We build and service equipment for restaurants, and our customers are short of people to carry food from kitchen to table. We want an armless delivery robot: it drives over the floor with trays on three open levels, and guests or staff take the dishes off.

1. Volume is 150 a year. Aim at €4,500 a piece for parts and labour, with all tooling together under €20,000.
2. It carries 10 kg a level, 30 kg in all. Two levels take a 340 × 300 mm tray. Every level has room for glasses 180 mm high.
3. It works in 800 mm aisles and turns round in them. Height is at most 1,450 mm, and empty mass at most 60 kg.
4. Fully loaded, it drives at 1.2 m/s on hard floors, climbs 5° ramps and crosses 10 mm sills.
5. A touch in front or a stop button halts it within 0.6 m on a dry floor, without relying on software. It stays put on a 5° ramp without power, yet staff can wheel it away when it is stopped or switched off.
6. It must notice table legs, glass panels and a step down ahead.
7. Empty, it must not fall over when pushed with 50 N at 1 m height.
8. It runs 8 hours and recharges within 7 at our existing docks. These have two contacts, one above the other, 26 mm apart and centred 70 mm above the floor, a 4.5 A supply for 24 V class packs, and an infrared beacon.
9. It finds its way by the infrared tags already on our customers' ceilings.
10. Drinks will be spilt on it, and it is wiped down wet.
11. Guests see a friendly lit face and hear it speak. Staff choose tables on the robot itself.
12. Battery, electronics and main obstacle sensor can be changed with the body in place.

We have a general machine, sheet metal and assembly shop. Suppliers nearby cast, mould, extrude, laminate, form and print, wind springs, paint, and assemble circuit boards.

## Design

**What the floor and the trays ask for**

I take 50 kg empty, so 80 kg or 785 N loaded. The hard case is pulling away on the ramp. The slope takes 68 N (785 × sin 5°), gaining 0.5 m/s each second takes 40 N, and rolling about 10 N. That makes 118 N. Stopping from 1.2 m/s at 1.5 m/s² takes 1.2²/(2 × 1.5) = 0.48 m, so braking need not be harsher.

An 800 mm aisle asks for a round base with its two drive wheels on the middle line. The robot then turns inside its own circle.

**Keeping the drive wheels on the floor**

Two drive wheels and four casters are more feet than a floor supports at once.

| Layout | At the brief's limits | Result |
|---|---|---|
| All wheels fixed | With the front casters on a 5° ramp, the drive wheels hang 7.5 mm in the air | no grip |
| Sprung drive wheels | Springs set for loaded braking (120 N at a cautious friction of 0.35, so 343 N) leave 147 N of the empty robot on its casters | unsteady empty, and it sways |
| Each drive wheel on a rocker with a front caster | Tyre load grows with payload, and there are no springs | chosen |

The pivot lies 65 ahead of the drive axle. With trailing casters, a load over the axle puts 188/253 on the pivots, and 94/159 of that on the tyres. That is 44 %, or 345 N loaded. At a dry floor's friction of 0.6 the tyres grip with about 200 N against the 118 N needed.

The foot and the crest of a 5° ramp each turn the rocker 3.7° against the chassis. Rubber buffers stop it at 4°.

The arms are milled from 30 mm wide aluminium. Each turns on a 16 mm stainless pin in two flanged bushes. The tyre's 172 N and the caster's 119 N bend the pin at the outer bush with 172 × 70 − 119 × 40 = 7.3 N m, or 18 MPa before shocks. Two dowels under each pivot post set the wheel's toe.

**Hub motors instead of gearboxes**

The ramp needs 118 × 0.0825 / 2 = 4.9 N m a wheel. A bought 6.5 inch hub motor gives 5 N m rated and 13 peak, and 1.2 m/s is only 139 rpm. A geared motor would add a gearbox, a coupling and wheel bearings on each side, which costs money and takes the width where the battery lies.

Each hub has a spring-applied brake of 5 N m. Holding on 5° takes 68 × 0.0825 = 5.6 N m against 10; the stop without software asks for the rest. The axle's flats are clamped from below by a steel cap, so a wheel comes out downward once two screws are out and its lead is unplugged.

**Three levels between two walls**

A central mast would leave each level in two halves. I put the structure front and rear instead, and leave both sides open. Four bent square tubes, 19 × 1.5, rise from a thick waist plate and meet at a bridge under the neck.

The shelves span 387 between the walls. Under 100 N in the middle, a 4.76 aluminium shelf 340 wide sags 0.6 mm (FL³/48EI); a 3.04 one would sag 2.2 mm. The walls draw in below the lower shelf to meet the waist, so the lowest level is only 216 long. It suits bowls and glasses.

The bottom plate is 6.35 steel and the battery lies on it between the wheels. Both keep the weight low for the push test.

**Skins under a €20,000 tooling limit**

Injection moulding needs a tool for each cover, and I expect one for a body half 750 high to use up the limit. Laminated covers need little tooling but much handwork on each piece. Vacuum forming needs cheap tools, and front and rear body halves share one. It asks for draft, large radii and routed openings. Small trim with undercuts is printed.

| Pieces | Material | Process |
|---|---|---|
| Bottom plate | mild steel S235 | laser, drilled, reamed, tapped |
| Decks, waist plate, tray floor, shelves, bridge | aluminium 5052-H32 | laser, drilled; threads where needed |
| Posts, rocker arms | aluminium 6061-T6 | turned or milled |
| Pivot pins | stainless steel 303 | turned |
| Uprights | mild steel S235 tube | bent in one plane, drilled |
| Caster, shelf and neck brackets | mild steel S235 | laser, bent where needed |
| Base, skirt, body and head covers | ABS | vacuum formed, routed, painted |
| Trim, hatches, guides, head foot | PA12 | powder printed |
| Visor, lenses, lamp rings | acrylic | laser; visor bent hot |
| Neck | aluminium 6063-T6 tube | sawn |
| Circuit boards | FR4 | etched, assembled |

**Seeing legs, glass and steps**

A lidar looks out through a slot in the black band and finds table legs. Ultrasonic sensors find glass. Three infrared sensors look straight down through the front of the bottom plate, and two through its rear. Two more look out at the floor 570 ahead of the front casters, further than the 0.48 m stop. The 0.09 m between them leaves 0.075 s at 1.2 m/s to sense an edge and start braking, which has to be proved. An upward camera under the head's cap reads the ceiling tags.

**A stop that works without the computer**

The stop button and the bumper strip drop a self-holding relay. That cuts the motors and shuts the hub brakes at once. The brakes have a contact of their own, as motors that still turn would feed them. While a release button on the back is held, the battery lifts the brakes directly, also with the robot switched off. A small reserve battery inside the rear door does it when the main one is flat or taken out.

The strip's end blocks feel nothing. At 14 thick, they and their screws would stand 7 outside the strip. They are 6 thick under button heads, and so stay almost 3 behind it.

**Leads past wet trays**

Leads from head, chest and screen run between body and liner. They make a drip loop and enter the waist plate through sealed grommets under the tray floor. Sealant and foam at the levels' edges send spills out at the open sides. The motor leads have slack for the rockers.

**Building up and getting back in**

The chassis is built upward: bottom plate, rockers, lidar deck, motors, base cover, upper deck with its boards, skirt, waist plate. Then come frame, liner, shelves, body halves and head.

The battery slides out rearward after its hatch and stop. The lidar stands on a drawer that comes out at the rear after two screws. A rear door opens onto the electronics.

**Check against the brief**

| Need | Verdict |
|---|---|
| Cost and tooling | Not costed: pieces, labour and every tool must be priced before release. Served by formed covers, one tool for both body halves, gearless hubs and springless rockers |
| 10 kg a level, 30 kg | To be load tested, with brackets and frame; shelves and drives hold by calculation. In a shelf, 100 N make 6 × 100 × 387 / (4 × 340 × 4.76²) = 7.5 MPa against a yield near 190 |
| 340 × 300 tray on two levels | Met: mats 381 × 334 at their narrowest |
| Glasses of 180 | Met on the lower two levels (201 or more). Missed at the ends of the top one, where the arch leaves 114 over a tray's end, against 205 in the middle. The arch and all above it must rise by 90 before the push test: 114 + 90 = 204 leaves 24 for the tray's own bottom and for standing 10 off the middle |
| 800 aisle | Met: turning circle 582 over the charging contacts |
| Height, mass | Height met: 1,294, and 1,384 with that arch. Mass 50 kg is estimated, to be weighed |
| 1.2 m/s, 5° ramp | Met by calculation: 3.2 N m a wheel for steady climbing (78 N × 0.0825 / 2) against 5 rated. Pulling away takes 4.9, which a heavier robot would exceed, but only briefly and far below the peak of 13 |
| 10 mm sill | To be tested. From standstill, tyres at a sharp edge need friction 0.54 (tan 28.5°). Loaded front casters ask for less, 0.47: the drive's pull turns the rockers and so shifts load from them to the tyres, which leaves 196 N × tan 42.8° = 181 N to push with 388 N on the tyres. On a narrow sill the rockers reach their buffers at about 8 mm and a pair of casters lifts; 5° of rocker travel would prevent it |
| Stop in 0.6 m, without software | Touch: missed, as only the strip at the robot's foot feels one. More strip in the same loop must cover the body's front. How it passes the sensor and the lamp on the chest, and how the head feels a touch, has to be worked out. Stop without software: 0.56 m dry by calculation. The hub brakes' 10 / 0.0825 = 121 N and 10 N of rolling stop 80 kg in 0.44 m, and 0.1 s to shut adds 0.12. Brakes of 4 N m would take 0.66. If they first waited 1.2 s for the motor driver, whose braking needs software, a failure there would make it about 2 m (1.44 + 0.56). To be tested with the weakest brakes the supplier lets pass. Empty, with 6 N of rolling, that is 2.5 m/s²; loaded, 1.6 comes near the estimated 1.8 at which the rear casters lift. Tipping must be tested in both states |
| Hold on 5°, wheel away | Met by calculation: the brakes hold 10 against 5.6 N m. With the main battery flat or out they would stay shut, so the reserve battery lifts them, for 0.6 Ah / 0.9 A = 40 minutes |
| Legs, glass, steps | To be tested. Behind, two floor sensors look down 55 beyond the rear casters' wheels. Reversing is limited to 0.2 m/s, which stops in 0.2 × 0.1 + 0.2² / (2 × 1.5) = 0.033 m |
| 50 N push at 1 m | To be tested. Pushed forward, it nods 4° at about 38 N, then needs about 60 N to fall (490 N × about 0.13 m) |
| 8 h, recharge in 7 h | 0.9 × 640 Wh / 70 W = 8.2 h; 25 Ah / 4.5 A = 5.6 h; both to be tested. Electronics left on take 39 W or 1.5 A of that, and 25 / 3 = 8.3 h would miss the 7, so the controller must shut off the 12 V rail at the dock. The run time has only 3 % to spare for the battery's ageing: a larger one or a lower draw must be worked out |
| Dock fit | Met: contacts 26 apart and 14 high, centred at 71 |
| Ceiling tags, spills | To be tested |
| Face, voice, screen | Met: lit eyes and ears, two speakers, 10.1 inch screen |
| Service with body in place | Met for battery and lidar. The computer sits at the front and the motor driver hangs under the waist plate, both a long reach from the rear door, to be tried. Changing the two circuit boards must be tried too |

Other weak spots:
- On wet tile the stop may grow to an estimated 0.65 m, or 0.77 with the 0.12 in which the hub brakes shut, so speed is limited to 1 m/s where the map marks such floors. At the same 1.1 m/s² it then stops in 0.1 + 1² / (2 × 1.1) = 0.55 m, to be tested.
- Down a ramp the slope adds 0.86 m/s² to the braking. The sum passes the estimated 1.8 at which the loaded rear casters lift, so the motor driver brakes at only 0.6 there. The hub brakes leave 1.5 − 0.86 = 0.64 m/s², so speed is limited to 0.7 m/s where the map marks a ramp: it gains 0.09 while they shut, and stops in 0.07 + 0.79²/(2 × 0.64) = 0.56 m, to be tried with the same weak brakes.
- Formed walls are well under 3 mm where they stretch most, so the starting sheet's thickness must be worked out before the tools are made.
- The base cover comes off only after the upper body.

Two changes are not in the model that follows: the touch strips on the body and the higher arch. The strips hold up its release to restaurants; the arch holds up the body's forming tool.

design.py (build123d, millimetres) builds the pieces and their assembly, and ends with product, the parts list, where each made piece names the folder of its shop programs. Its other words: bodies: what moves as one, the first standing still; joins: how the copies of a body hold; joints: a tree, each at 0 in the pose drawn; holds_by: the pair that keeps a setting, or hand, or load; stops: copies that meet at the end of a range; rolls: how it runs on the floor; cables: drawn only; order: each copy with the way it comes from, and how far; show: about six seconds of the product at work; along: threaded on before the wire is fixed; carries: the load of its use; yearly: how many are made in a year; spec: the ratings, loads, sizes and flows of such a product; drives: what moves each axis; tools: tool points with their payload. Part 1 of 4:

FILE: design.py
import functools
import math
from bisect import bisect
from itertools import accumulate

from build123d import *


UP = (Align.CENTER, Align.CENTER, Align.MIN)
DOWN = (Align.CENTER, Align.CENTER, Align.MAX)
CUT = Mode.SUBTRACT
SIDES = (-1, 1)


def four(x, y):
    return [(a * x, b * y) for b in SIDES for a in SIDES]


def sin(angle):
    return math.sin(math.radians(angle))


def cos(angle):
    return math.cos(math.radians(angle))


def tan(angle):
    return math.tan(math.radians(angle))


def polar(radius, azimuth):
    """A place in plan; azimuth 0 is the front (-y), 90 is +x."""
    return radius * sin(azimuth), -radius * cos(azimuth)


def facing(azimuth, radius, z, rise=0):
    """The plane on a round wall whose normal points outward and up by rise."""
    return Plane((*polar(radius, azimuth), z), (cos(azimuth), sin(azimuth), 0), (*polar(cos(rise), azimuth), sin(rise)))


# Stock and threads
THICK_PLATE, BASE_PLATE, PLATE, THIN_PLATE = 9.53, 6.35, 4.76, 3.04
SHEET, THICK_SHEET = 1.9, 2.66
WALL, TRIM_WALL = 3, 2  # formed and sintered covers
PITCH = {3: 0.5, 4: 0.7, 5: 0.8, 6: 1, 8: 1.25}
CLEAR = {3: 3.4, 4: 4.5, 5: 5.5, 6: 6.6, 8: 9}
SINK = {3: 6.9, 4: 9.2}  # ISO 10642 countersinks
PILOT = 2.3  # for 2.9 thread-forming screws
INSERT_D, INSERT_L = 5, 8  # heat-set M4 inserts; their holes are drawn as set
RIVET_HOLE, RIVET_FLANGE, RIVET_L = {4: 6.1, 5: 7.1}, 1, 9  # blind rivet nuts, drawn without their bulge
CLINCH_HOLE, CLINCH_SHANK, CLINCH_H = 5.4, 2.2, 2  # self-clinching M4 nuts
DOWEL_D, DOWEL_L, DOWEL_PLAY = 5, 14, 0.2  # ISO 2338
TAPE_W, TAPE_T = 12, 2.2  # sealing foam, squeezed by a third
EDGE_BREAK, EDGE_ROUND = 0.4, 0.3  # on cut edges that a hand meets: routed on plates, brushed on rolled sheet

# Chassis
PLATE_R, PLATE_TOP = 271, 40
PLATE_Z = PLATE_TOP - BASE_PLATE
LOW_POST, GAP_POST, SKIRT_POST = 102, 53, 191
POST_AF, POST_THREAD, POST_STUD, POST_TAP, POST_DRILL = 15.875, 8, 18, 20, 25
STUD_RELIEF_D, STUD_RELIEF_W = 6.2, 2.5
COLUMN_X, COLUMN_Y = 105, 62
COLUMNS = four(COLUMN_X, COLUMN_Y)
DECK_Z, DECK_R = PLATE_TOP + LOW_POST, 237
DECK_TOP = DECK_Z + PLATE
UPPER_Z, UPPER_R = DECK_TOP + GAP_POST, 218
UPPER_TOP = UPPER_Z + PLATE
WAIST_Z, WAIST_R = UPPER_TOP + SKIRT_POST, 155.2
WAIST_TOP = WAIST_Z + THICK_PLATE
CABLE_HOLE, LEAD_HOLE = 32, 6
DECK_HOLES = [(-105, -105), (105, -105), (-118, 122), (118, 122)]
WAIST_HOLES, ENTRY_COUNTS, ENTRY_PITCH, TRUNK_D = [(-48, 76), (48, 76), (0, -76)], (3, 2, 2), 8, 4  # sealed entries under the middle of the tray floor, and the leads in each
RIM_TAP, RIM_DRILL = 9, 12

# Drive wheels and rockers
# Each drive wheel shares a rocker with a front caster, and the chassis rests on the two pivots and the rear casters.
# The tyres so carry nearly half of the weight at any payload, and nothing gives way sideways.
WHEEL_R, WHEEL_W, WHEEL_X, RIM_R = 82.5, 46, 190, 68
AXLE_D, AXLE_AF, AXLE_END, AXLE_SHOULDER = 17, 13, 64, 30.5
PIVOT_Y, PIVOT_Z, ROCK = -65, 108, 4
PIVOT_POST, PIVOT_TAP, PIVOT_DRILL, PIVOT_DOWEL_X, PIVOT_DOWEL_HOLE, PIVOT_DOWEL_DEPTH = (46, 30), 16, 20, 16, 5.1, 10  # the foot of each front column
PIVOT_DOWELS = [(x + s * PIVOT_DOWEL_X, y) for x, y in COLUMNS[:2] for s in SIDES]
PIN_D, PIN_PLAY, PIN_PRESS, PIN_HEAD, PIN_FLOAT, PIN_WASHER, LEAD_IN = 16, 0.04, 0.04, (20, 2.5), 0.2, (24, 8.4, 2), 0.5
PIN_TAP, PIN_DRILL = 17, 22
BUSH_D, BUSH_L, FLANGE_D, FLANGE_T = 18, 17, 24, 1  # ISO 3547 flanged bush
ARM_W, ARM_CORNER, ARM_HOLLOW = 30, 5, 10
ARM_X = COLUMN_X + PIVOT_POST[0] / 2 + FLANGE_T + ARM_W / 2
PIN_L = ARM_W + PIVOT_POST[0] + 2 * FLANGE_T + PIN_FLOAT
ARM_NOSE_Y, ARM_STEP_Y, ARM_TAIL_Y = -139, -92, 57
ARM_BACK = ((-52, 124), (-25, 102), (30, 102), (ARM_TAIL_Y, 82))  # y and z of its upper edge, from the pivot's boss rearward
ARM_SCREW_YS, ARM_TAP, ARM_DRILL = (-129, -103), 16, 21
BUFFER_D, BUFFER_H, BUFFER_STUD, BUFFER_YS = 20, 20, 10, (-113, 43)
BUFFERS = [(s * ARM_X, y) for y in BUFFER_YS for s in SIDES]
SLOT_W, SLOT_ROOF = AXLE_D + 0.1, WHEEL_R + AXLE_AF / 2
CAP_L, CAP_SCREW_Y, CAP_TAP, CAP_DRILL = 48, 16.5, 12, 16
CAP_Z = WHEEL_R - AXLE_AF / 2 - THICK_PLATE
RECESS_L, RECESS_ROOF = CAP_L + 2, SLOT_ROOF - AXLE_AF + 1  # the cap stays 1 clear of the arm, so it squeezes the axle's flats
WHEEL_SLOT, AXLE_PASSAGE = (WHEEL_W + 10, 2 * WHEEL_R + 5), (2 * (AXLE_END + 4), CAP_L + 6)  # a wheel comes out downward
DECK_SLOT, GUARD_R, GUARD_Z, GUARD_W, GUARD_EDGE, GUARD_WALL, GUARD_SCREW_Y = (WHEEL_W + 4, 138), 87, 92.5, 51, 11, 2, 78

# Casters
FRONT_CASTER, REAR_CASTER = (80, -183), (121, 164)
CASTERS = [(s * x, y) for x, y in (FRONT_CASTER, REAR_CASTER) for s in SIDES]
CASTER_H, CASTER_R, CASTER_W, CASTER_TRAIL, CASTER_PLATE, CASTER_PLATE_T = 100, 37.5, 24, 24, 60, 2.5
CASTER_WELL, WELL_SWING, WELL_MOUTH = 136, 10, 60  # a wheel sweeps 124; the front wells are longer by the rocker's swing
CASTER_HOLES = four(22.5, 22.5)
BRACKET_REACH, BRACKET_ANGLES, BRACKET_EDGE = 78, (-8, 128, 245), 10  # three posts round the rear left well
BRACKET_FEET = [(BRACKET_REACH * cos(a), BRACKET_REACH * sin(a)) for a in BRACKET_ANGLES]
CASTER_POST, CASTER_STUD, CASTER_POST_TAP = CASTER_H - PLATE_TOP, 10, 16

# Battery and electronics
BATTERY, BATTERY_Y, BATTERY_Z = (96, 335, 95), 45, PLATE_TOP + THIN_PLATE  # the battery slides out rearward, between the casters
BATTERY_SOCKETS, BATTERY_SOCKET_Z = {"power": -8, "data": -32}, 76
RESERVE, RESERVE_Y = (116, 16, 52), 186  # lifts the brakes without the battery; stands on the upper deck, inside the rear door
TRAY_PLAY, TRAY_H, TRAY_L, TRAY_SCREWS = 0.4, 25, 315, four(25, 130)
STOP_H, STOP_PAD_Z, STOP_SCREW_EDGE = 35, 21, 7
FRONT_STOP, REAR_STOP = (36, 22, 10), (70, 51, 18)  # width, foot, and x of the screws
FOAM_PAD, FOAM_GAP, FOAM_PAD_Y = (60, 20, 6), 4, 110  # squeezed by a third, under the deck and on both stops
ANGLE_LEG, ANGLE_W, ANGLE_FOOT_HOLE, ANGLE_HOLE_Z = 31, 24, 21, 20
ANGLE_SETBACK = WALL + 0.3
LIDAR_Y, LIDAR_HOLES = -165, four(30, 30)
LIDAR_PLATE_W, LIDAR_PLATE_YS, LIDAR_PLATE_SCREWS, LIDAR_PLATE_SLOT = 90, (-208, 224), [(-24, 206), (24, 206)], (50, 280)  # a drawer that runs through the whole deck
GUIDE_L, GUIDE_H, GUIDE_LEDGE, GUIDE_UNDER, GUIDE_OVER, GUIDE_BACK, GUIDE_PLAY, GUIDE_RAMP = 60, 9.5, 3.5, 6, 4, 15, 0.3, 12
GUIDES, GUIDE_SCREWS = four(LIDAR_PLATE_W / 2, -LIDAR_Y), [(9, -15), (9, 15)]
CLIFF_D, CLIFF_L, CLIFF_HEAD, CLIFF_NUT, CLIFF_HOLE = 12, 20, (16, 3), 15, 12.5
CLIFF_PLACES = [(-185, -170), (0, -252), (185, -170), (-62, 243), (62, 243)]  # three look straight down through the bottom plate's front, and two through its rear
LOOK_X, LOOK_Y, LOOK_DIP, LOOK_RISE = 140, -48, 18, 16  # two look out through the lidar's window, at the floor 570 ahead of the front casters
LOOK_BRACKET, LOOK_SCREWS, LOOK_SLOT, LOOK_SLOT_Y = (40, 24, 28), [(-14, 16), (14, 16)], (52, 12), -110  # width, foot, leg
DRIVER_HOLES = four(70, 41)
COMPUTER_Y, COMPUTER_HOLES = -125, four(66, 35)
STANDOFF_H, BOARD_T, BOARD_HOLE = 8, 1.6, 3.2
LIDAR_PLATE_Z = DECK_TOP + GUIDE_LEDGE
LIDAR_Z = LIDAR_PLATE_Z + THIN_PLATE
POWER_Y, POWER_SIZE, POWER_HOLES = 115, (184, 120), four(87, 55) + [(-22, -48), (26, 55), (-87, 26), (87, 26)]
POWER_PLUGS = {"battery": (66, 30), "switch": (10, 42), "drive": (-66, 30), "dock": (68, -8), "socket": (68, -28), "stop": (-84, 13), "bumper": (-86, -3), "run": (-86, -16),
               "computer": (-45, -52), "controller": (0, -52), "safety": (40, -52), "release": (85, 9), "right brake": (85, -14), "left brake": (85, -32), "reserve": (-30, 50)}
CONTROL_SIZE, CONTROL_HOLES = (136, 76), four(63, 33) + [(-15, -33), (-17, 33)]
CONTROL_PLUGS = {"power": (0, 31), "can": (-32, 31), "usb": (0, -31), "base sonar": (-30, -31), "chest sonar": (30, -31), "left speaker": (-49, -14), "right speaker": (49, -14), "chest lamp": (-49, 12), "head lamps": (49, 12),
                 "battery": (-62, 14), "rear sensors": (-62, -6), "safety": (62, 10), "cliff sensors": (62, -17)}  # left and right as a guest faces it

# Base shell, bumper and lidar band
BASE_R, BASE_Z, BASE_DRAFT, BASE_SHOULDER_Z, BASE_SHOULDER_R, BASE_OPENING = 275.5, 30, 4, 122, 74, 223
BASE_TOP = DECK_TOP + WALL
BASE_SCREWS = [polar(230.5, 30 + 60 * k) for k in range(6)]
SONAR_Z, SONAR_AZIMUTHS, SONAR_PITCH, SONAR_BEZEL, SONAR_BARREL, SONAR_HOLE = 79, (-58, 0, 58), 22, 26, 18.4, 18.5
SONAR_RISE, SONAR_CAN = 4, (16, 12)
STRIP_H, STRIP_ARC, STRIP_END_R, STRIP_T, TAPE = 27, 38.3, 13, 0.76, 0.1
BUMPER_ARC, BUMPER_H, BUMPER_T = 92, 13, 9
END_AZIMUTH, END_W, END_H, END_T = 94.6, 25, 41, 6  # the end blocks and their screws stay behind the safety edge
BAND_R, BAND_LEDGE_R, BAND_LEDGE_Z, BAND_TOP_R, BAND_OPENING = 238.5, 229.5, 169, 226, 204
BAND_Z, BAND_TOP = BASE_TOP + 0.8, UPPER_TOP + WALL
BAND_SCREWS = [polar(211, 45 + 90 * k) for k in range(4)]
WINDOW_Z, WINDOW_H, WINDOW_ARC, WINDOW_END_R, WINDOW_PATH_R = 172, 15, 80, 30, 246
NOTCH_Y, NOTCH_RUN, NOTCH_TOP = 243, 54, 196  # the lidar's way out, at the rear
LID_W, LID_TOP, LID_SCREW_AZIMUTH, LID_SCREW_Z, LID_TONGUE = 146, 201, 16, 185, (72, 198)  # its hatch; the tongue's width and front edge
CONTACT_Z, CONTACT_PITCH, CONTACT_L, CONTACT_W, CONTACT_SCREW_X, CONTACT_BLOCK_T = 70, 26, 90, 12, 35, 9
TERMINAL_X, LUG_T, LUG_REACH, LUG_L = -18, 0.8, 6.5, 11  # a ring lug behind each contact
BAY_Z, BAY_H, BAY_Y, BAY_R = 40.5, 100, 265, 55  # the battery's window at the rear
HATCH_SIZE, HATCH_Z, HATCH_T, HATCH_PAD, HATCH_PAD_Y = (152, 112), 90, 4, (106, 80), 14  # the contact block shuts it
HATCH_SCREW_AZIMUTH, HATCH_SCREW_ZS, HATCH_SPOT_FACE = 14, (52, 88), 0.3
REAR_SENSOR_Y, RECEIVER_X, RECEIVER_D = 36, 40, 12  # above the contacts
REAR_SONAR_HOLE = 19  # wider than the jig-drilled ones, as sintered holes stray by 0.2; the bezel covers the play

# Skirt and waist
SKIRT_R, SKIRT_Z, SKIRT_SLOPE, SKIRT_NECK_R, SKIRT_TOP, SKIRT_KNEE_Z, SKIRT_KNEE_R = 229, 206.5, 23, 158.5, 406, 368, 100
SKIRT_SCREW_AZIMUTHS = (-135, -45, 45, 135)
GRILLE_AZIMUTH, GRILLE_Z, GRILLE_HOLE = 50, 320, 4
GRILLE_RINGS = ((0, 1, 0), (17, 8, 0), (33.5, 16, 11.25))  # radius, holes, first angle
HOLDER_DEPTH = 12
COLLAR_R, COLLAR_T, COLLAR_GAP, COLLAR_SEAT = 162.8, 2, 0.4, 3.1
COLLAR_SLIT = 2  # at the rear: the band springs to the formed skirt's girth
COLLAR_CREST = ((60, 387), (100, 410), (148, 421), (200, 421))  # its upper edge, inside the body
COLLAR_EDGE = ((0, 347), (70, 350), (118, 363), (145, 382), (164, 404))  # y and z of the band's lower edge
DOOR_Z, DOOR_H, DOOR_ARC, DOOR_CORNER, DOOR_GAP = 280, 144, 53, 6, RIVET_FLANGE + 0.08  # service door at the rear
DOOR_SCREWS = four(49.5, 45)  # degrees round and height, from the door's middle
DOOR_UNITS = {"switch": (8, 20.5), "socket": (-8, 16.5)}  # degrees round, hole
DOORWAY_H, DOORWAY_ARC, DOORWAY_PATH_R, DOORWAY_END_R = 108, 30, 228, 62.5
DRIP_STRIP = (1.6, 9)  # squeezed by a third under the door's top edge

# Ring body
RING_HALF_W, RING_HALF_D, RING_BOTTOM, RING_MID, RING_TOP = 202, 239, 371, 720, 1118
RING_DRAFT = 1.5
SEAM_GAP = 1  # the body is formed in two halves, which come off singly and leave a joint at crown and sill
SEAM_PIN_D, SEAM_PIN_L, SEAM_PIN_HOLE = 6, 22, 6.2
CROWN_BLOCK, SILL_BLOCK = ((105, 1082), (160, 1120), (125, 1096)), ((170, 370), (200, 430), (181, 416))  # two corners and the pin, as x and z
RING_FULL_ACROSS, RING_FULL_DEEP, RING_FULL_TOP, RING_FULL_BOTTOM = 8.5, 2.3, 4.4, 3.75  # 2 is an ellipse, more is squarer
RING_TUCK_DEEP, RING_TUCK_TOP, RING_TUCK_BOTTOM = 0.48, 0.3, 0.08  # how far the oval draws in toward the sides
RING_STATIONS = (0.3, 0.8, 2, 4, 7.5, 12, 18, 26, 37, 51, 69, 92, 122, 160)  # sections, from the side inward
ARCH_Y, ARCH_TOP, ARCH_TOP_R, ARCH_KNEE_Z, ARCH_KNEE_R, ARCH_KNEE = 197, 1076, 185, 617, 230, 50
LINER_FOOT, LINER_PLAY = 3.5, 1.5  # sealing foam fills the play
FLOOR_Y, FLOOR_STANDOFF = 108, 32
FLOOR_Z = WAIST_TOP + FLOOR_STANDOFF
FLOOR_SCREWS = four(115, 85)
WAIST_OPENING_R, NECK_R, NECK_PLAY = 165, 57.15, 1.5
SHELF_TOPS, SHELF_END_X, SHELF_MID_X, MAT_T, MAT_MARGIN = (650, 866), 170, 196, 1.5, 3
SHELF_Y = ARCH_Y - WALL - 0.5
SHELF_SCREWS = four(115, 176)
LEDGE_L, LEDGE_LEG, LEDGE_HOLE_Z = 270, 28, 18  # shelf brackets
LEDGE_HOLES = [(x, ARCH_Y - WALL + y) for x, y in SHELF_SCREWS[:2]]
SHELL_BLOCK_L, SHELL_BLOCK_T, SHELL_NOTCH, SHELL_NOTCH_X, SHELL_SCREW_X, GLUE = 300, 12, (64, 23), 62, 122, 0.1
SPACER_D, SPACER_BORE, BEAD = 17, 6.4, 3  # DIN 7349 washers in the liner, and the sealant along the shelves
SHELL_SCREWS = [(s * SHELL_SCREW_X, 0) for s in SIDES]
TUBE, TUBE_WALL, TUBE_CORNER, TUBE_X = 19.05, 1.5, 3, 80  # frame
TUBE_Y = ARCH_Y + RIVET_FLANGE + TUBE / 2
TUBE_LOW, TUBE_HIGH = WAIST_TOP + TUBE / 2, ARCH_TOP + RIVET_FLANGE + TUBE / 2
TUBE_KNEE_Z, TUBE_RADII, TUBE_START = 508, (60, 215, 160), 3
LEG_SCREW_Y, LEG_DOWEL_Y, LEG_ACCESS, BRIDGE_SCREW_Y = (26, 62), (10, 80), 11, 20
CLIP, CLIP_X, CLIP_Z = (32, 22, 8), 47, 740  # cable clips behind the liner
BRIDGE_Z, BRIDGE_SIZE = TUBE_HIGH + TUBE / 2 + RIVET_FLANGE, (190, 72)
BRIDGE_TOP = BRIDGE_Z + PLATE

# Chest and rear screen
CHEST_Z, CHEST_Y, LENS, RIM, LENS_T = 1002, -243, (218, 88), (229, 97), 3
SURROUND_FRONT, SURROUND_BACK, SURROUND_DEPTH, SURROUND_DROP, SURROUND_TILT, SURROUND_HOLLOW = (233, 101), (318, 190), 60, 9, 30, 2
SURROUND_RUN_OUT = 2  # taken off the flank's feather edge, which leaves a land of 1
LAMP_RECESS, LAMP_PLUG_HOLE, CHEST_BOARD, CHEST_BOARD_HOLES = 9, 13, (196, 66), [(-70, 0), (70, 0)]
CHEST_SONAR_Z = 890
POD_Y, POD_Z, POD_TILT, POD_SIZE, SCREEN_SIZE = 213, 1039, 30, (252, 178), (236, 158)
SCREEN_GLASS, SCREEN_BACK, POD_WELL, POD_LEAD = 3, 8, 11.5, (0, -46)
SHELL_CABLE_HOLE, POD_CABLE_Z = 20, 990
STOP_Z, STOP_HOLE = 905, 22.5  # stop button under the screen
RELEASE_Z, RELEASE_HOLE = 800, 16.5  # brake release, where a hand pushes the robot

# Head
HEAD_HALF_W, HEAD_FRONT, HEAD_CORNER, HEAD_TILT, HEAD_DRAFT, HEAD_WALL = 111, -173, 43, 12, 1.2, 2.5
HEAD_BACK_R, HEAD_BACK_CORNER = 67, 22  # the back is a barrel about the ears, with the seam of the two halves across it
EYE_X, EYE_Z, EYE_D, PUPIL_D = 46.5, 1166.5, 43, 23
EAR_Y, EAR_D, EAR_DISC_D, EAR_BEZEL_D, EAR_WINDOW, EAR_T = 92, 68, 40, 81, 58, 5
VISOR_HALF_H, VISOR_BROW, VISOR_T, VISOR_R, VISOR_GAP = 41, 38.5, 2, 41.5, 0.1  # a bent sheet with square edges
CROWN_ROWS = ((0, 0), (3, 3), (7.5, 10.5), (12.5, 21), (17, 33), (20, 49))  # rise, inset
CROWN_LIFT, CROWN_PIVOT = 0.13, -100  # the crown swells toward the back: degrees for each mm of rise, about this y
CHIN_ROWS = ((0, 0), (4, 1.2), (8, 4.5), (11, 11), (13, 23))
HEAD_CAP_W, HEAD_CAP_EDGE, HEAD_CAP_BLEND, HEAD_BLEND_END = 134, 5, 4, 80
HEAD_CAP_DRAFT = 2
HEAD_CAP_ARC = ((-139, 1259), (-20, 1290.5), (104, 1284))
HEAD_SCREWS, HEAD_SCREW_Z = [(-43, -17), (43, -17), (0, -47)], (1291, 1291, 1287)
HEAD_JOINT, HEAD_GLUE, HEAD_FIT = 1, 0.35, 0.25  # between the halves' rims, under the bonded blocks, and round their spigots
TOWER_FOOT, TOWER_TOP, HEAD_SPOT_FACE, HEAD_SEAT_HOLE, HEAD_HOLE = 1160, 1280, 0.8, 9, 16
TRIM_CUTTER, EAR_NOTCH, EYE_NOTCH, CHIN_NOTCH = 12.7, (68, 38), (146, 32), (-128, 36)  # under the visor: width and depth, and the chin's end and depth
CAMERA_Y, CAMERA_Z, CAMERA_SCREW_X, CAMERA_WINDOW_Z, CAMERA_WINDOW_D, CAMERA_HOLE = 25, 1268, 26, 1291, 40, 35
CAMERA_SCREWS = [(s * CAMERA_SCREW_X, CAMERA_Y) for s in SIDES]
EYE_BAFFLE, EAR_BAFFLE, BAFFLE_T = (49, 61, 43), (64, 74, 56), 10  # width, height and window
FOOT_D, FOOT_HOLE, PAD_Z, NECK_SCREWS, NECK_FOOT_X, NECK_CABLE_Y = 52, 56, 1140, four(13, 13), 38, 44


def base_radius(z):
    return BASE_R - (z - BASE_Z) * tan(BASE_DRAFT)


def skirt_radius(z):
    return SKIRT_R - (z - SKIRT_Z) * tan(SKIRT_SLOPE)


def skirt_face(azimuth, z):
    return facing(azimuth, skirt_radius(z), z, SKIRT_SLOPE)


def band_face(azimuth, z):
    lean = (BAND_LEDGE_R - BAND_TOP_R) / (BAND_TOP - BAND_LEDGE_Z)
    return facing(azimuth, BAND_LEDGE_R - (z - BAND_LEDGE_Z) * lean, z, math.degrees(math.atan(lean)))


def stop_screws(stop):
    _, foot, x = stop
    return [(s * x, foot - STOP_SCREW_EDGE) for s in SIDES]


def head_level(y):
    """Height of the visor's middle, which rises toward the back."""
    return EYE_Z + (y - HEAD_FRONT) * tan(HEAD_TILT)


def head_plane(height):
    return Plane((0, 0, head_level(0) + height), (1, 0, 0), (0, -sin(HEAD_TILT), cos(HEAD_TILT)))


CASTER_POSTS = [(s * (REAR_CASTER[0] + x), REAR_CASTER[1] + y) for s in SIDES for x, y in BRACKET_FEET]
GUIDE_SEATS = [Pos(x, y, DECK_TOP) * Rot(0, 0, 180 * (x < 0)) for x, y in GUIDES]
LOOK_SEATS = [Pos(s * LOOK_X, LOOK_Y, UPPER_TOP) for s in SIDES]
LOOK_FACE = Plane((0, -LOOK_RISE * sin(LOOK_DIP), SHEET / 2 + LOOK_RISE * cos(LOOK_DIP)), (1, 0, 0), (0, -cos(LOOK_DIP), -sin(LOOK_DIP))).offset(SHEET / 2)
LID_SCREW_FACES = [band_face(180 + s * LID_SCREW_AZIMUTH, LID_SCREW_Z) for s in SIDES]
STOP_SEATS = [Pos(0, BATTERY_Y, PLATE_TOP) * Rot(0, 0, turn) * Pos(0, BATTERY[1] / 2 + FOAM_GAP) for turn in (180, 0)]  # front, rear
END_FACES = [facing(s * END_AZIMUTH, base_radius(PLATE_TOP), PLATE_TOP, BASE_DRAFT) for s in SIDES]
ANGLE_SEATS = [Pos(*polar(base_radius(PLATE_TOP) - ANGLE_SETBACK, s * END_AZIMUTH), PLATE_TOP) * Rot(0, 0, s * END_AZIMUTH + 90) for s in SIDES]
BUMPER_LEAD = facing(-88, base_radius(BASE_Z + 6), BASE_Z + 6)
ANGLE_FACE = Plane((0, 0, 0), (0, -1, 0), (-cos(BASE_DRAFT), 0, sin(BASE_DRAFT)))
ANGLE_NUT = (0, ANGLE_HOLE_Z - ANGLE_SETBACK * sin(BASE_DRAFT))
SONAR_FACES = [facing(a, base_radius(SONAR_Z) + (0 if a else STRIP_T + TAPE), SONAR_Z, BASE_DRAFT) for a in SONAR_AZIMUTHS]
SONAR_EYES = [(s * SONAR_PITCH / 2, 0) for s in SIDES]
CONTACT_FACE = facing(180, base_radius(CONTACT_Z), CONTACT_Z, BASE_DRAFT).offset(CONTACT_BLOCK_T)
CONTACT_ROWS = [(0, s * CONTACT_PITCH / 2) for s in SIDES]
CONTACT_SCREWS = four(CONTACT_SCREW_X, CONTACT_PITCH / 2)
REAR_SONAR, RECEIVERS = CONTACT_FACE.shift_origin(CONTACT_FACE.from_local_coords((0, REAR_SENSOR_Y, 0))), [(s * RECEIVER_X, REAR_SENSOR_Y) for s in SIDES]
HATCH_SCREW_FACES = [facing(180 + s * HATCH_SCREW_AZIMUTH, base_radius(z), z, BASE_DRAFT) for z in HATCH_SCREW_ZS for s in SIDES]
LEG_DOWELS = [p for y in LEG_DOWEL_Y for p in four(TUBE_X, y)]
GRILLE_HOLES = [(r * cos(first + 360 * k / n), r * sin(first + 360 * k / n)) for r, n, first in GRILLE_RINGS for k in range(n)]
GRILLE_FACES = [skirt_face(s * GRILLE_AZIMUTH, GRILLE_Z) for s in SIDES]
DOOR_SCREW_FACES = [skirt_face(180 + a, DOOR_Z + z) for a, z in DOOR_SCREWS]
DOOR_HOLES = [*((skirt_face(a, DOOR_Z + z), CLEAR[4] + 0.5) for a, z in DOOR_SCREWS), *((skirt_face(a, DOOR_Z), hole) for a, hole in DOOR_UNITS.values())]
SKIRT_SCREW_FACES = [facing(a, SKIRT_NECK_R + 0.2, WAIST_Z + THICK_PLATE / 2) for a in SKIRT_SCREW_AZIMUTHS]
CHEST_FACE = Plane((0, CHEST_Y, CHEST_Z), (1, 0, 0), (0, -1, 0))
POD_FACE = facing(180, POD_Y, POD_Z, POD_TILT)
EYE_FACES = [Plane((s * EYE_X, HEAD_FRONT, EYE_Z), (1, 0, 0), (0, -1, 0)) for s in SIDES]
EAR_FACES = [Plane((s * HEAD_HALF_W, EAR_Y, head_level(EAR_Y)), (0, s, 0), (s, 0, 0)) for s in SIDES]
HALF_TURNS = [Rot(0, 0, 0), Rot(0, 0, 180)]  # front, rear
LEDGE_HOLE_ZS = [top - PLATE - LEDGE_HOLE_Z for top in SHELF_TOPS]


def spot(place, x=0, y=0, z=0):
    return (place * Pos(x, y, z)).position


def shifted(points, y):
    return [(a, b + y) for a, b in points]


def in_plan(seats, places):
    return [tuple(spot(seat, *p))[:2] for seat in seats for p in places]


# Tapped holes of the plates: thread and places
BOTTOM_TAPS = {8: CASTER_POSTS, 6: BUFFERS, 4: shifted(TRAY_SCREWS, BATTERY_Y),
               5: in_plan(STOP_SEATS[:1], stop_screws(FRONT_STOP)) + in_plan(STOP_SEATS[1:], stop_screws(REAR_STOP)) + in_plan(ANGLE_SEATS, [(ANGLE_FOOT_HOLE, 0)])}
DECK_TAPS = {4: BASE_SCREWS + in_plan(GUIDE_SEATS, GUIDE_SCREWS) + four(WHEEL_X, GUARD_SCREW_Y)}
UPPER_TAPS = {4: BAND_SCREWS + shifted(COMPUTER_HOLES, COMPUTER_Y) + in_plan(LOOK_SEATS, LOOK_SCREWS), 3: shifted(POWER_HOLES, POWER_Y) + CONTROL_HOLES}
WAIST_TAPS = {6: [p for y in LEG_SCREW_Y for p in four(TUBE_X, y)], 4: FLOOR_SCREWS + DRIVER_HOLES}
BRIDGE_TAPS = {4: [(s * NECK_FOOT_X, 0) for s in SIDES]}


# ---------------------------------------------------------------- features that many pieces share

def circles(points, diameter):
    with Locations(*points):
        Circle(diameter / 2, mode=CUT)


def tapped(table):
    for thread, points in table.items():
        circles(points, thread)


def bores(plane, points, diameter, depth, above=0):
    """Holes that go down into the part from a plane."""
    with Locations(*(plane.location * Pos(x, y, above) for x, y in points)):
        Cylinder(diameter / 2, depth + above, align=DOWN, mode=CUT)


def countersinks(plane, points, thread):
    bores(plane, points, CLEAR[thread], 8, 1)
    with Locations(*(plane.location * Pos(x, y, 0.5) for x, y in points)):
        Cone(1, SINK[thread] / 2 + 0.5, SINK[thread] / 2 - 0.5, align=DOWN, mode=CUT)


def cut_edges(face):
    """The edges of a plate's face, without those of its round holes."""
    return [edge for wire in face.wires() if len(wire.edges()) > 1 for edge in wire.edges()]


def rounded_path(corners, radii):
    """Lines through the corners, joined by arcs of those radii."""
    points = [Vector(*c) for c in corners]
    edges, start = [], points[0]
    for before, corner, after, radius in zip(points, points[1:], points[2:], radii):
        arrive, leave = (corner - before).normalized(), (after - corner).normalized()
        reach = radius * tan(arrive.get_angle(leave) / 2)
        edges.append(Edge.make_line(start, corner - arrive * reach))
        start = corner + leave * reach
        if radius:
            edges.append(Edge.make_tangent_arc(corner - arrive * reach, arrive, start))
    return [*edges, Edge.make_line(start, points[-1])]


def outline(corners, radii):
    """A closed face; the first and the last corner stay sharp."""
    return Face(Wire([*rounded_path(corners, radii), Edge.make_line(corners[-1], corners[0])]))


def strip_section(path, thickness):
    """The section of a bent sheet about its middle line."""
    def beside(edge, side):
        a, b, c = (edge @ t + (edge % t).cross(Vector(0, 0, side * thickness / 2)) for t in (0, 0.5, 1))
        return Edge.make_line(a, c) if edge.geom_type == GeomType.LINE else Edge.make_three_point_arc(a, b, c)
    left, right = ([beside(e, side) for e in path] for side in SIDES)
    return Face(Wire([*left, Edge.make_line(left[-1] @ 1, right[-1] @ 1), *right, Edge.make_line(right[0] @ 0, left[0] @ 0)]))


def hat_path(span, height, length, t):
    """A hat section that stands on z = 0; span and height are inside sizes, the bend radius is one thickness."""
    x, top = (span + t) / 2, height + t / 2
    return rounded_path([(-length / 2, t / 2), (-x, t / 2), (-x, top), (x, top), (x, t / 2), (length / 2, t / 2)], [1.5 * t] * 4)


def folded(path, thickness, width, plane=Plane.XZ):
    with BuildSketch(plane) as section:
        add(strip_section(path, thickness))
    extrude(section.sketch, width / 2, both=True)


def turned(points, mode=Mode.ADD):
    """Revolves a half section, given as radius and z."""
    with BuildSketch(Plane.XZ) as section:
        Polygon(*points, align=None)
    revolve(section.sketch, Axis.Z, mode=mode)


def slab(plane, low, high, mode):
    with Locations(plane.offset(low)):
        Box(900, 900, high - low, align=UP, mode=mode)


def round_body(profile, inset=0):
    """The solid inside a profile (corners as radius and z, corner radii), drawn in by inset."""
    corners, radii = profile
    face = outline([*corners, *((-r, z) for r, z in corners[::-1])], [*radii, 0, 0, *radii[::-1]])
    with BuildPart() as part:
        with BuildSketch(Plane.XZ):
            add(Face(face.outer_wire().offset_2d(-inset, Kind.INTERSECTION)) if inset else face)
            Rectangle(600, 1200, align=(Align.MAX, Align.CENTER), mode=CUT)
        revolve(axis=Axis.Z)
    return part.part


def round_shell(profile, low, high):
    add(round_body(profile))
    add(round_body(profile, WALL), mode=CUT)
    slab(Plane.XY, low, high, Mode.INTERSECT)


# ---------------------------------------------------------------- chassis

def make_bottom_plate():
    with BuildPart() as part:
        with BuildSketch():
            Circle(PLATE_R)
            with Locations(*((s * WHEEL_X, 0) for s in SIDES)):
                RectangleRounded(*WHEEL_SLOT, 5, mode=CUT)
            with Locations(*((s * (WHEEL_X - AXLE_PASSAGE[0] / 4), 0) for s in SIDES)):
                RectangleRounded(AXLE_PASSAGE[0] / 2, AXLE_PASSAGE[1], 5, mode=CUT)
            with Locations(tuple(BUMPER_LEAD.origin)[:2]):
                SlotOverall(56, 12, mode=CUT)
            with Locations(*CASTERS[:2]):
                SlotCenterToCenter(WELL_SWING, CASTER_WELL, rotation=90, mode=CUT)
            circles(CASTERS[2:], CASTER_WELL)
            with Locations(*(Pos(x, y) * Rot(0, 0, math.degrees(math.atan2(y, x))) for x, y in CASTERS)):
                Rectangle(CASTER_WELL, WELL_MOUTH, align=(Align.MIN, Align.CENTER), mode=CUT)
            circles(COLUMNS, CLEAR[8])
            circles(PIVOT_DOWELS, DOWEL_D)
            circles(CLIFF_PLACES, CLIFF_HOLE)
            tapped(BOTTOM_TAPS)
        extrude(amount=BASE_PLATE)
        chamfer(cut_edges(part.faces().sort_by(Axis.Z)[0]), EDGE_BREAK)  # the underside, where hands lift the robot
    return part.part


def make_lidar_deck():
    with BuildPart() as part:
        with BuildSketch():
            Circle(DECK_R)
            with Locations(*((s * WHEEL_X, 0) for s in SIDES)):
                RectangleRounded(*DECK_SLOT, 12, mode=CUT)
            circles(DECK_HOLES, CABLE_HOLE)
            circles(COLUMNS, CLEAR[8])
            tapped(DECK_TAPS)
        extrude(amount=PLATE)
    return part.part


def make_upper_deck():
    with BuildPart() as part:
        with BuildSketch():
            Circle(UPPER_R)
            circles(DECK_HOLES, CABLE_HOLE)
            circles(COLUMNS, CLEAR[8])
            with Locations(*((s * LOOK_X, LOOK_SLOT_Y) for s in SIDES)):
                SlotOverall(*LOOK_SLOT, rotation=90, mode=CUT)
            tapped(UPPER_TAPS)
        extrude(amount=PLATE)
    return part.part


def make_waist_plate():
    with BuildPart() as part:
        with BuildSketch():
            Circle(WAIST_R)
            circles(WAIST_HOLES, CABLE_HOLE)
            circles(COLUMNS, CLEAR[8])
            circles(LEG_DOWELS, DOWEL_D)
            tapped(WAIST_TAPS)
        extrude(amount=THICK_PLATE)
        for azimuth in SKIRT_SCREW_AZIMUTHS:
            rim = facing(azimuth, WAIST_R, THICK_PLATE / 2)
            bores(rim, [(0, 0)], 3, RIM_TAP, 1)
            bores(rim, [(0, 0)], 3 - PITCH[3], RIM_DRILL)
    return part.part


def blind_thread(z, way, thread, depth, drilled):
    """A tapped hole on the axis that starts at z and runs that way, with its lead-in."""
    r, core = thread / 2, round(thread - PITCH[thread] + 0.01, 1) / 2
    turned([(x, z + way * d) for x, d in ((0, 0), (r + 0.4, 0), (r, 0.4), (r, depth), (core, depth), (core, drilled), (0, drilled + 0.6 * core))], CUT)


def post(length, stud):
    with BuildPart() as part:
        with BuildSketch():
            RegularPolygon(POST_AF / 2, 6, major_radius=False)
        extrude(amount=length)
        blind_thread(length, -1, POST_THREAD, POST_TAP, POST_DRILL)
        if stud:
            r, relief = POST_THREAD / 2, STUD_RELIEF_D / 2
            turned([(0, 0), (relief, 0), (relief, -STUD_RELIEF_W), (r, -STUD_RELIEF_W), (r, 1 - POST_STUD), (r - 1, -POST_STUD), (0, -POST_STUD)])
        else:
            blind_thread(0, 1, POST_THREAD, POST_TAP, POST_DRILL)
    return part.part


def make_low_post():
    return post(LOW_POST, False)


def make_gap_post():
    return post(GAP_POST, True)


def make_skirt_post():
    return post(SKIRT_POST, True)


def blind_holes(plane, points, thread, depth, drilled):
    bores(plane, points, thread, depth)
    bores(plane, points, round(thread - PITCH[thread] + 0.01, 1), drilled)


def pivot_bore(diameter, width, z=0):
    """A bore along x through a piece of that width, with a lead-in at both ends."""
    end = [(0, 0), (diameter / 2 + LEAD_IN, 0), (diameter / 2, LEAD_IN)]
    with BuildSketch(Plane.XY.offset(z)) as section:
        Polygon(*((depth - width / 2, r) for r, depth in end), *((width / 2 - depth, r) for r, depth in end[::-1]), align=None)
    revolve(section.sketch, Axis((0, 0, z), (1, 0, 0)), mode=CUT)


def make_pivot_post():
    """Stands on two dowels, which set the wheel's toe, and carries a front column and the rocker's two bushes."""
    foot, column = Plane((0, 0, 0), (1, 0, 0), (0, 0, -1)), -COLUMN_Y - PIVOT_Y
    with BuildPart() as part:
        Box(*PIVOT_POST, LOW_POST, align=UP)
        pivot_bore(BUSH_D, PIVOT_POST[0], PIVOT_Z - PLATE_TOP)
        blind_holes(Plane.XY.offset(LOW_POST), [(0, column)], POST_THREAD, PIVOT_TAP, PIVOT_DRILL)
        blind_holes(foot, [(0, -column)], POST_THREAD, PIVOT_TAP, PIVOT_DRILL)
        bores(foot, [(s * PIVOT_DOWEL_X, -column) for s in SIDES], PIVOT_DOWEL_HOLE, PIVOT_DOWEL_DEPTH)
    return part.part


def make_pivot_pin():
    """Pressed into the arm up to its head; the thinner journal passes that bore freely."""
    (head, height), seat, journal, c = PIN_HEAD, (PIN_D + PIN_PRESS) / 2, (PIN_D - PIN_PLAY) / 2, LEAD_IN
    with BuildPart() as part:
        turned([(0, height), (head / 2 - c, height), (head / 2, height - c), (head / 2, 0), (seat, 0), (seat, 2 - ARM_W), (journal, -ARM_W), (journal, c - PIN_L), (journal - c, -PIN_L), (0, -PIN_L)])
        blind_thread(-PIN_L, 1, 8, PIN_TAP, PIN_DRILL)
    return part.part


def arm_outline():
    """The arm from the side, about its pivot. Its underside is a shallow V, whose flanks come down flat on the buffers."""
    drop = (PIVOT_Z - PLATE_TOP - BUFFER_H) / cos(ROCK)
    under = lambda y: (y, PIVOT_Z - drop + abs(y - PIVOT_Y) * tan(ROCK))
    corners = [under(PIVOT_Y), under(ARM_NOSE_Y), (ARM_NOSE_Y, CASTER_H + BASE_PLATE), (ARM_STEP_Y, CASTER_H + BASE_PLATE), (2 * PIVOT_Y - ARM_BACK[0][0], ARM_BACK[0][1]), *ARM_BACK, under(ARM_TAIL_Y)]
    radii = [2, 0, 0, ARM_CORNER, ARM_CORNER, ARM_HOLLOW, ARM_CORNER, ARM_CORNER, 2]
    return Pos(-PIVOT_Y, -PIVOT_Z) * Face(Wire(rounded_path([*corners, corners[0]], radii)))


def make_rocker_arm():
    """The axle is clamped under its back, and the caster's bracket lies on its nose, against a step."""
    with BuildPart() as part:
        with BuildSketch(Plane.YZ):
            add(arm_outline())
            with Locations((-PIVOT_Y, RECESS_ROOF - PIVOT_Z)):
                Rectangle(RECESS_L, 30, align=(Align.CENTER, Align.MAX), mode=CUT)
            with Locations((-PIVOT_Y, SLOT_ROOF - PIVOT_Z)):
                Rectangle(SLOT_W, 30, align=(Align.CENTER, Align.MAX), mode=CUT)
            with Locations((ARM_STEP_Y - PIVOT_Y, CASTER_H - PIVOT_Z)):
                Rectangle(60, 30, align=(Align.MAX, Align.MIN), mode=CUT)
        extrude(amount=ARM_W / 2, both=True)
        pivot_bore(PIN_D, ARM_W)
        blind_holes(Plane((0, -PIVOT_Y, RECESS_ROOF - PIVOT_Z), (1, 0, 0), (0, 0, -1)), [(0, s * CAP_SCREW_Y) for s in SIDES], 6, CAP_TAP, CAP_DRILL)
        blind_holes(Plane.XY.offset(CASTER_H - PIVOT_Z), [(0, y - PIVOT_Y) for y in ARM_SCREW_YS], 8, ARM_TAP, ARM_DRILL)
    return part.part


def make_rocker_bracket():
    """Reaches from the arm's nose to the front caster's swivel; the right one lies turned over."""
    x, y, half = ARM_X - FRONT_CASTER[0], ARM_STEP_Y - FRONT_CASTER[1], CASTER_PLATE / 2 + 2
    with BuildPart() as part:
        with BuildSketch() as blank:
            Polygon((-half, -half), (half, -half), (x + ARM_W / 2, ARM_NOSE_Y - FRONT_CASTER[1]), (x + ARM_W / 2, y), (x - ARM_W / 2, y), (-half, half), align=None)
            fillet(blank.vertices(), ARM_CORNER)
            circles([(x, at - FRONT_CASTER[1]) for at in ARM_SCREW_YS], CLEAR[8])
            tapped({6: CASTER_HOLES})
        extrude(amount=BASE_PLATE)
    return part.part


def make_axle_cap():
    with BuildPart() as part:
        with BuildSketch():
            RectangleRounded(ARM_W, CAP_L, 5)
            circles([(0, s * CAP_SCREW_Y) for s in SIDES], CLEAR[6])
        extrude(amount=THICK_PLATE)
    return part.part


def guard_drum(wall):
    """The room of a tyre at the top of its travel, above the deck at z = 0."""
    with BuildPart() as part:
        with Locations((0, 0, GUARD_Z - DECK_TOP)):
            Cylinder(GUARD_R - wall, GUARD_W - 2 * wall, rotation=(0, 90, 0))
        fillet(part.edges().filter_by(GeomType.CIRCLE), GUARD_EDGE - wall)
        slab(Plane.XY, 0, GUARD_R, Mode.INTERSECT)
    return part.part


def make_wheel_guard():
    """Keeps fingers in the lidar's window off the tyre, and the floor's dirt off the lidar."""
    with BuildPart() as part:
        with BuildSketch():
            SlotCenterToCenter(2 * GUARD_SCREW_Y, 18, rotation=90)
            circles([(0, s * GUARD_SCREW_Y) for s in SIDES], CLEAR[4])
        extrude(amount=WALL)
        add(guard_drum(0))
        add(guard_drum(GUARD_WALL), mode=CUT)
    return part.part


def make_caster_bracket():
    """One plate for both rear corners: the right one lies turned over."""
    with BuildPart() as part:
        with BuildSketch():
            Polygon(*BRACKET_FEET, align=None)
            offset(amount=BRACKET_EDGE)
            circles(BRACKET_FEET, CLEAR[8])
            tapped({6: CASTER_HOLES})
        extrude(amount=PLATE)
    return part.part


def battery_tray_path():
    h = THIN_PLATE / 2
    x = BATTERY[0] / 2 + TRAY_PLAY + h
    return rounded_path([(-x, TRAY_H), (-x, h), (x, h), (x, TRAY_H)], [3 * h] * 2)


def make_battery_tray():
    """The channel in which the battery slides."""
    with BuildPart() as part:
        folded(battery_tray_path(), THIN_PLATE, TRAY_L)
        countersinks(Plane.XY.offset(THIN_PLATE), TRAY_SCREWS, 4)
    return part.part


def stop_path(stop):
    h = THICK_SHEET / 2
    return rounded_path([(stop[1], h), (h, h), (h, STOP_H)], [3 * h])

def stop_angle(stop):
    with BuildPart() as part:
        folded(stop_path(stop), THICK_SHEET, stop[0], Plane.YZ)
        bores(Plane.XY.offset(THICK_SHEET), stop_screws(stop), CLEAR[5], THICK_SHEET)
    return part.part


def make_front_stop():
    """Small enough to stand between the front casters."""
    return stop_angle(FRONT_STOP)


def make_battery_stop():
    """The foot is so long that a driver reaches its screws from above, through the battery's window."""
    return stop_angle(REAR_STOP)


def make_lidar_plate():
    """A drawer with the lidar on its front end and the hatch on its rear end."""
    front, rear = LIDAR_PLATE_YS
    with BuildPart() as part:
        with BuildSketch():
            with Locations((0, (front + rear) / 2)):
                RectangleRounded(LIDAR_PLATE_W, rear - front, 10)
            with Locations((0, (LIDAR_Y + rear) / 2)):
                RectangleRounded(*LIDAR_PLATE_SLOT, 10, mode=CUT)
            tapped({4: LIDAR_PLATE_SCREWS})
        extrude(amount=THIN_PLATE)
        countersinks(Plane((0, LIDAR_Y, 0), (1, 0, 0), (0, 0, -1)), LIDAR_HOLES, 3)
    return part.part


def make_lidar_guide():
    """A groove for the drawer's edge, which runs at x = 0; its mouths are funnels."""
    end, straight, roof = GUIDE_L / 2, GUIDE_L / 2 - GUIDE_RAMP, GUIDE_LEDGE + THIN_PLATE + GUIDE_PLAY
    half = [(straight, GUIDE_LEDGE), (end, 1), (end, GUIDE_H - 1.5), (straight, roof)]
    with BuildPart() as part:
        with Locations((-GUIDE_UNDER, 0, 0)):
            Box(GUIDE_UNDER + GUIDE_BACK, GUIDE_L, GUIDE_H, align=(Align.MIN, Align.CENTER, Align.MIN))
        with BuildSketch(Plane.YZ.offset(GUIDE_PLAY)):
            Polygon(*half, *((-y, z) for y, z in half[::-1]), align=None)
        extrude(amount=-GUIDE_UNDER - GUIDE_PLAY, mode=CUT)
        with Locations((-GUIDE_OVER, 0, roof)):
            Box(GUIDE_UNDER, GUIDE_L, GUIDE_H, align=(Align.MAX, Align.CENTER, Align.MIN), mode=CUT)
        bores(Plane.XY.offset(GUIDE_H), GUIDE_SCREWS, CLEAR[4], GUIDE_H)
    return part.part


def sensor_bracket_path():
    h, (_, foot, leg) = SHEET / 2, LOOK_BRACKET
    return rounded_path([(foot, h), (0, h), (-leg * sin(LOOK_DIP), h + leg * cos(LOOK_DIP))], [3 * h])


def make_sensor_bracket():
    """Aims a cliff sensor through a slot in the upper deck and out by the lidar's window."""
    with BuildPart() as part:
        folded(sensor_bracket_path(), SHEET, LOOK_BRACKET[0], Plane.YZ)
        bores(Plane.XY.offset(SHEET), LOOK_SCREWS, CLEAR[4], SHEET)
        bores(LOOK_FACE, [(0, 0)], CLIFF_HOLE, SHEET)
    return part.part


def angle_path():
    """The upright leg leans in like the base shell's wall."""
    h = THICK_SHEET / 2
    x = h / cos(BASE_DRAFT) + h * tan(BASE_DRAFT)
    return rounded_path([(ANGLE_LEG, h), (x, h), (x + (ANGLE_LEG - h) * tan(BASE_DRAFT), ANGLE_LEG)], [3 * h])


def make_angle():
    with BuildPart() as part:
        folded(angle_path(), THICK_SHEET, ANGLE_W)
        bores(Plane.XY.offset(THICK_SHEET), [(ANGLE_FOOT_HOLE, 0)], CLEAR[5], THICK_SHEET)
        bores(ANGLE_FACE, [ANGLE_NUT], CLINCH_HOLE, 4, 1)
    return part.part


# ---------------------------------------------------------------- base covers

BASE_PROFILE = ([(base_radius(10), 10), (base_radius(BASE_SHOULDER_Z), BASE_SHOULDER_Z), (241.5, BASE_TOP), (200, BASE_TOP)], [BASE_SHOULDER_R, 5])
BAND_PROFILE = ([(BAND_R + 1.5, 135), (BAND_R - 1.2, 162), (BAND_LEDGE_R, BAND_LEDGE_Z), (BAND_TOP_R, BAND_TOP), (190, BAND_TOP)], [11, 4, 5])
SKIRT_PROFILE = ([(skirt_radius(190), 190), (skirt_radius(SKIRT_KNEE_Z), SKIRT_KNEE_Z), (SKIRT_NECK_R - 1, SKIRT_TOP + 21)], [SKIRT_KNEE_R])


def make_base_shell():
    with BuildPart() as part:
        round_shell(BASE_PROFILE, BASE_Z, BASE_TOP + 1)
        bores(Plane.XY.offset(BASE_TOP), [(0, 0)], 2 * BASE_OPENING, WALL + 1, 1)
        bores(Plane.XY.offset(BASE_TOP), BASE_SCREWS, CLEAR[4], WALL + 1, 1)
        for face in SONAR_FACES:
            bores(face, SONAR_EYES, SONAR_HOLE, 8, 2)
        for face in END_FACES:
            bores(face, [(0, ANGLE_HOLE_Z)], CLEAR[4], 6, 2)
        bores(BUMPER_LEAD, [(0, 0)], LEAD_HOLE, 6, 2)
        with BuildSketch(Plane.XY.offset(BAY_Z)):  # battery's window
            SlotCenterPoint((0, BAY_Y + BAY_R), (0, BAY_Y), 2 * BAY_R)
        extrude(amount=BAY_H, mode=CUT)
        for face in HATCH_SCREW_FACES:
            bores(face, [(0, 0)], RIVET_HOLE[4], 5, 1)
    return part.part


def make_lidar_band():
    with BuildPart() as part:
        round_shell(BAND_PROFILE, BAND_Z, BAND_TOP + 1)
        bores(Plane.XY.offset(BAND_TOP), [(0, 0)], 2 * BAND_OPENING, WALL + 1, 1)
        bores(Plane.XY.offset(BAND_TOP), BAND_SCREWS, CLEAR[4], WALL + 1, 1)
        with BuildSketch(Plane.XY.offset(WINDOW_Z)):
            SlotArc(Edge.make_three_point_arc(*(polar(WINDOW_PATH_R, a) for a in (-WINDOW_ARC, 0, WINDOW_ARC))), 2 * WINDOW_END_R)
        extrude(amount=WINDOW_H, mode=CUT)
        with BuildSketch(Plane.XY.offset(NOTCH_TOP)):  # the lidar's way out
            with Locations((0, NOTCH_Y)):
                SlotCenterToCenter(NOTCH_RUN, 2 * WINDOW_END_R)
        extrude(amount=BASE_TOP - NOTCH_TOP, mode=CUT)
        for face in LID_SCREW_FACES:
            bores(face, [(0, 0)], RIVET_HOLE[4], 5, 1)
    return part.part


def make_lidar_hatch():
    """Shuts the band's notch, and is the handle of the lidar's drawer, on which its tongue is screwed."""
    width, front = LID_TONGUE
    with BuildPart() as part:
        with BuildSketch(facing(180, BAND_OPENING, (BAND_Z + LID_TOP) / 2)):
            RectangleRounded(LID_W, LID_TOP - BAND_Z, 5)
        extrude(amount=50)
        add(round_body(BAND_PROFILE, -0.1), mode=CUT)
        with BuildSketch(Plane.XY.offset(LIDAR_Z)):
            with Locations((0, front)):
                RectangleRounded(width, 60, 6, align=(Align.CENTER, Align.MIN))
            circles(LIDAR_PLATE_SCREWS, CLEAR[4])
        extrude(amount=WALL)
        add(round_body(BAND_PROFILE, -WALL), mode=Mode.INTERSECT)
        for face in LID_SCREW_FACES:
            bores(face.offset(WALL), [(0, 0)], 8.4, HATCH_SPOT_FACE, 1)
            bores(face, [(0, 0)], CLEAR[4] + 0.5, 0, WALL)
            bores(face, [(0, 0)], 10, 1, RIVET_FLANGE)
    return part.part


def front_arc(section, half_angle):
    """Sweeps a section (radius and z) round the front."""
    with BuildSketch(Plane((0, 0, 0), (*polar(1, -half_angle), 0), (*polar(1, -half_angle - 90), 0))) as sketch:
        add(section)
    revolve(sketch.sketch, Axis.Z, 2 * half_angle)


def make_front_strip():
    low, high = SONAR_Z - STRIP_H, SONAR_Z + STRIP_H
    with BuildPart() as blank:
        front_arc(outline([(250, SONAR_Z - STRIP_H / 2), (290, SONAR_Z - STRIP_H / 2), (290, SONAR_Z + STRIP_H / 2), (250, SONAR_Z + STRIP_H / 2)], [0, 0]), STRIP_ARC)
        fillet(blank.edges().filter_by(GeomType.LINE).filter_by(Plane.XY), STRIP_END_R)
    with BuildPart() as part:
        turned([(base_radius(z) + TAPE + t, z) for z, t in ((low, 0), (low, STRIP_T), (high, STRIP_T), (high, 0))])
        add(blank.part, mode=Mode.INTERSECT)
        fillet(part.faces().sort_by(SortBy.AREA)[-1].edges(), EDGE_ROUND)
        bores(SONAR_FACES[1], SONAR_EYES, SONAR_HOLE + 0.5, 4, 1)
    return part.part


def make_bumper_end():
    """Caps the safety edge; built at the front of the base."""
    face = facing(0, base_radius(PLATE_TOP), PLATE_TOP, BASE_DRAFT).offset(END_T)
    with BuildPart() as part:
        with BuildSketch(face):
            with Locations((0, BASE_Z - PLATE_TOP + END_H / 2 - 1)):
                RectangleRounded(END_W, END_H, 3)
        extrude(amount=-END_T - 3)
        fillet(part.faces().sort_by(Axis.Y)[0].edges(), 2)
        add(round_body(BASE_PROFILE), mode=CUT)
        bores(face, [(0, ANGLE_HOLE_Z)], CLEAR[4], END_T + 1)
    return part.part


def make_contact_block():
    """The battery's hatch, with a raised pad for the charging contacts and the rear sensors."""
    with BuildPart() as pad:
        with BuildSketch(CONTACT_FACE):
            with Locations((0, HATCH_PAD_Y)):
                RectangleRounded(*HATCH_PAD, 8)
        extrude(amount=-CONTACT_BLOCK_T - 16)
        fillet(pad.faces().sort_by(Axis.Y)[-1].edges(), 2)
    with BuildPart() as part:
        with BuildSketch(facing(180, BASE_OPENING, HATCH_Z)):
            RectangleRounded(*HATCH_SIZE, 10)
        extrude(amount=70)
        add(round_body(BASE_PROFILE, -HATCH_T), mode=Mode.INTERSECT)
        add(pad.part)
        add(round_body(BASE_PROFILE, -0.1), mode=CUT)
        for face in HATCH_SCREW_FACES:
            bores(face.offset(HATCH_T), [(0, 0)], 8.4, HATCH_SPOT_FACE, 1)
            bores(face, [(0, 0)], CLEAR[4] + 0.5, 0, HATCH_T)
            bores(face, [(0, 0)], 10, 1, RIVET_FLANGE)
        bores(CONTACT_FACE, CONTACT_SCREWS, INSERT_D, INSERT_L + 1)
        with BuildSketch(CONTACT_FACE):
            with Locations(*((TERMINAL_X - LUG_REACH / 2, y) for _, y in CONTACT_ROWS)):
                SlotCenterToCenter(LUG_REACH, 10)
        extrude(amount=-CONTACT_BLOCK_T - 4, mode=CUT)
        bores(REAR_SONAR, SONAR_EYES, REAR_SONAR_HOLE, 20)
        bores(CONTACT_FACE, RECEIVERS, RECEIVER_D + 0.1, 20)
    return part.part


def make_charging_contact():
    with BuildPart() as part:
        with BuildSketch():
            SlotOverall(CONTACT_L, CONTACT_W + 2)
            tapped({4: [(TERMINAL_X, 0)]})
        extrude(amount=PLATE)
        countersinks(Plane.XY.offset(PLATE), [(s * CONTACT_SCREW_X, 0) for s in SIDES], 4)
    return part.part


def make_skirt():
    with BuildPart() as part:
        round_shell(SKIRT_PROFILE, SKIRT_Z, SKIRT_TOP)
        for face in GRILLE_FACES:
            bores(face, GRILLE_HOLES, GRILLE_HOLE, 10, 2)
        for face in SKIRT_SCREW_FACES:
            bores(face, [(0, 0)], CLEAR[3], 5, 1)
        with BuildSketch(Plane.XY.offset(DOOR_Z)):  # doorway
            SlotArc(Edge.make_three_point_arc(*(polar(DOORWAY_PATH_R, 180 + a) for a in (-DOORWAY_ARC, 0, DOORWAY_ARC))), 2 * DOORWAY_END_R)
        extrude(amount=DOORWAY_H / 2, both=True, mode=CUT)
        for face in DOOR_SCREW_FACES:
            bores(face, [(0, 0)], RIVET_HOLE[4], 5, 1)
    return part.part


def make_speaker_holder():
    seat = skirt_face(0, GRILLE_Z).offset(-HOLDER_DEPTH)
    with BuildPart() as part:
        with Locations(seat.offset(-2)):
            Cylinder(42, HOLDER_DEPTH + 4, align=UP)
        bores(seat, [(0, 0)], 78.4, 3)
        bores(seat, [(0, 0)], 73, 3, 20)
        add(round_body(SKIRT_PROFILE, WALL + 0.1), mode=Mode.INTERSECT)
    return part.part
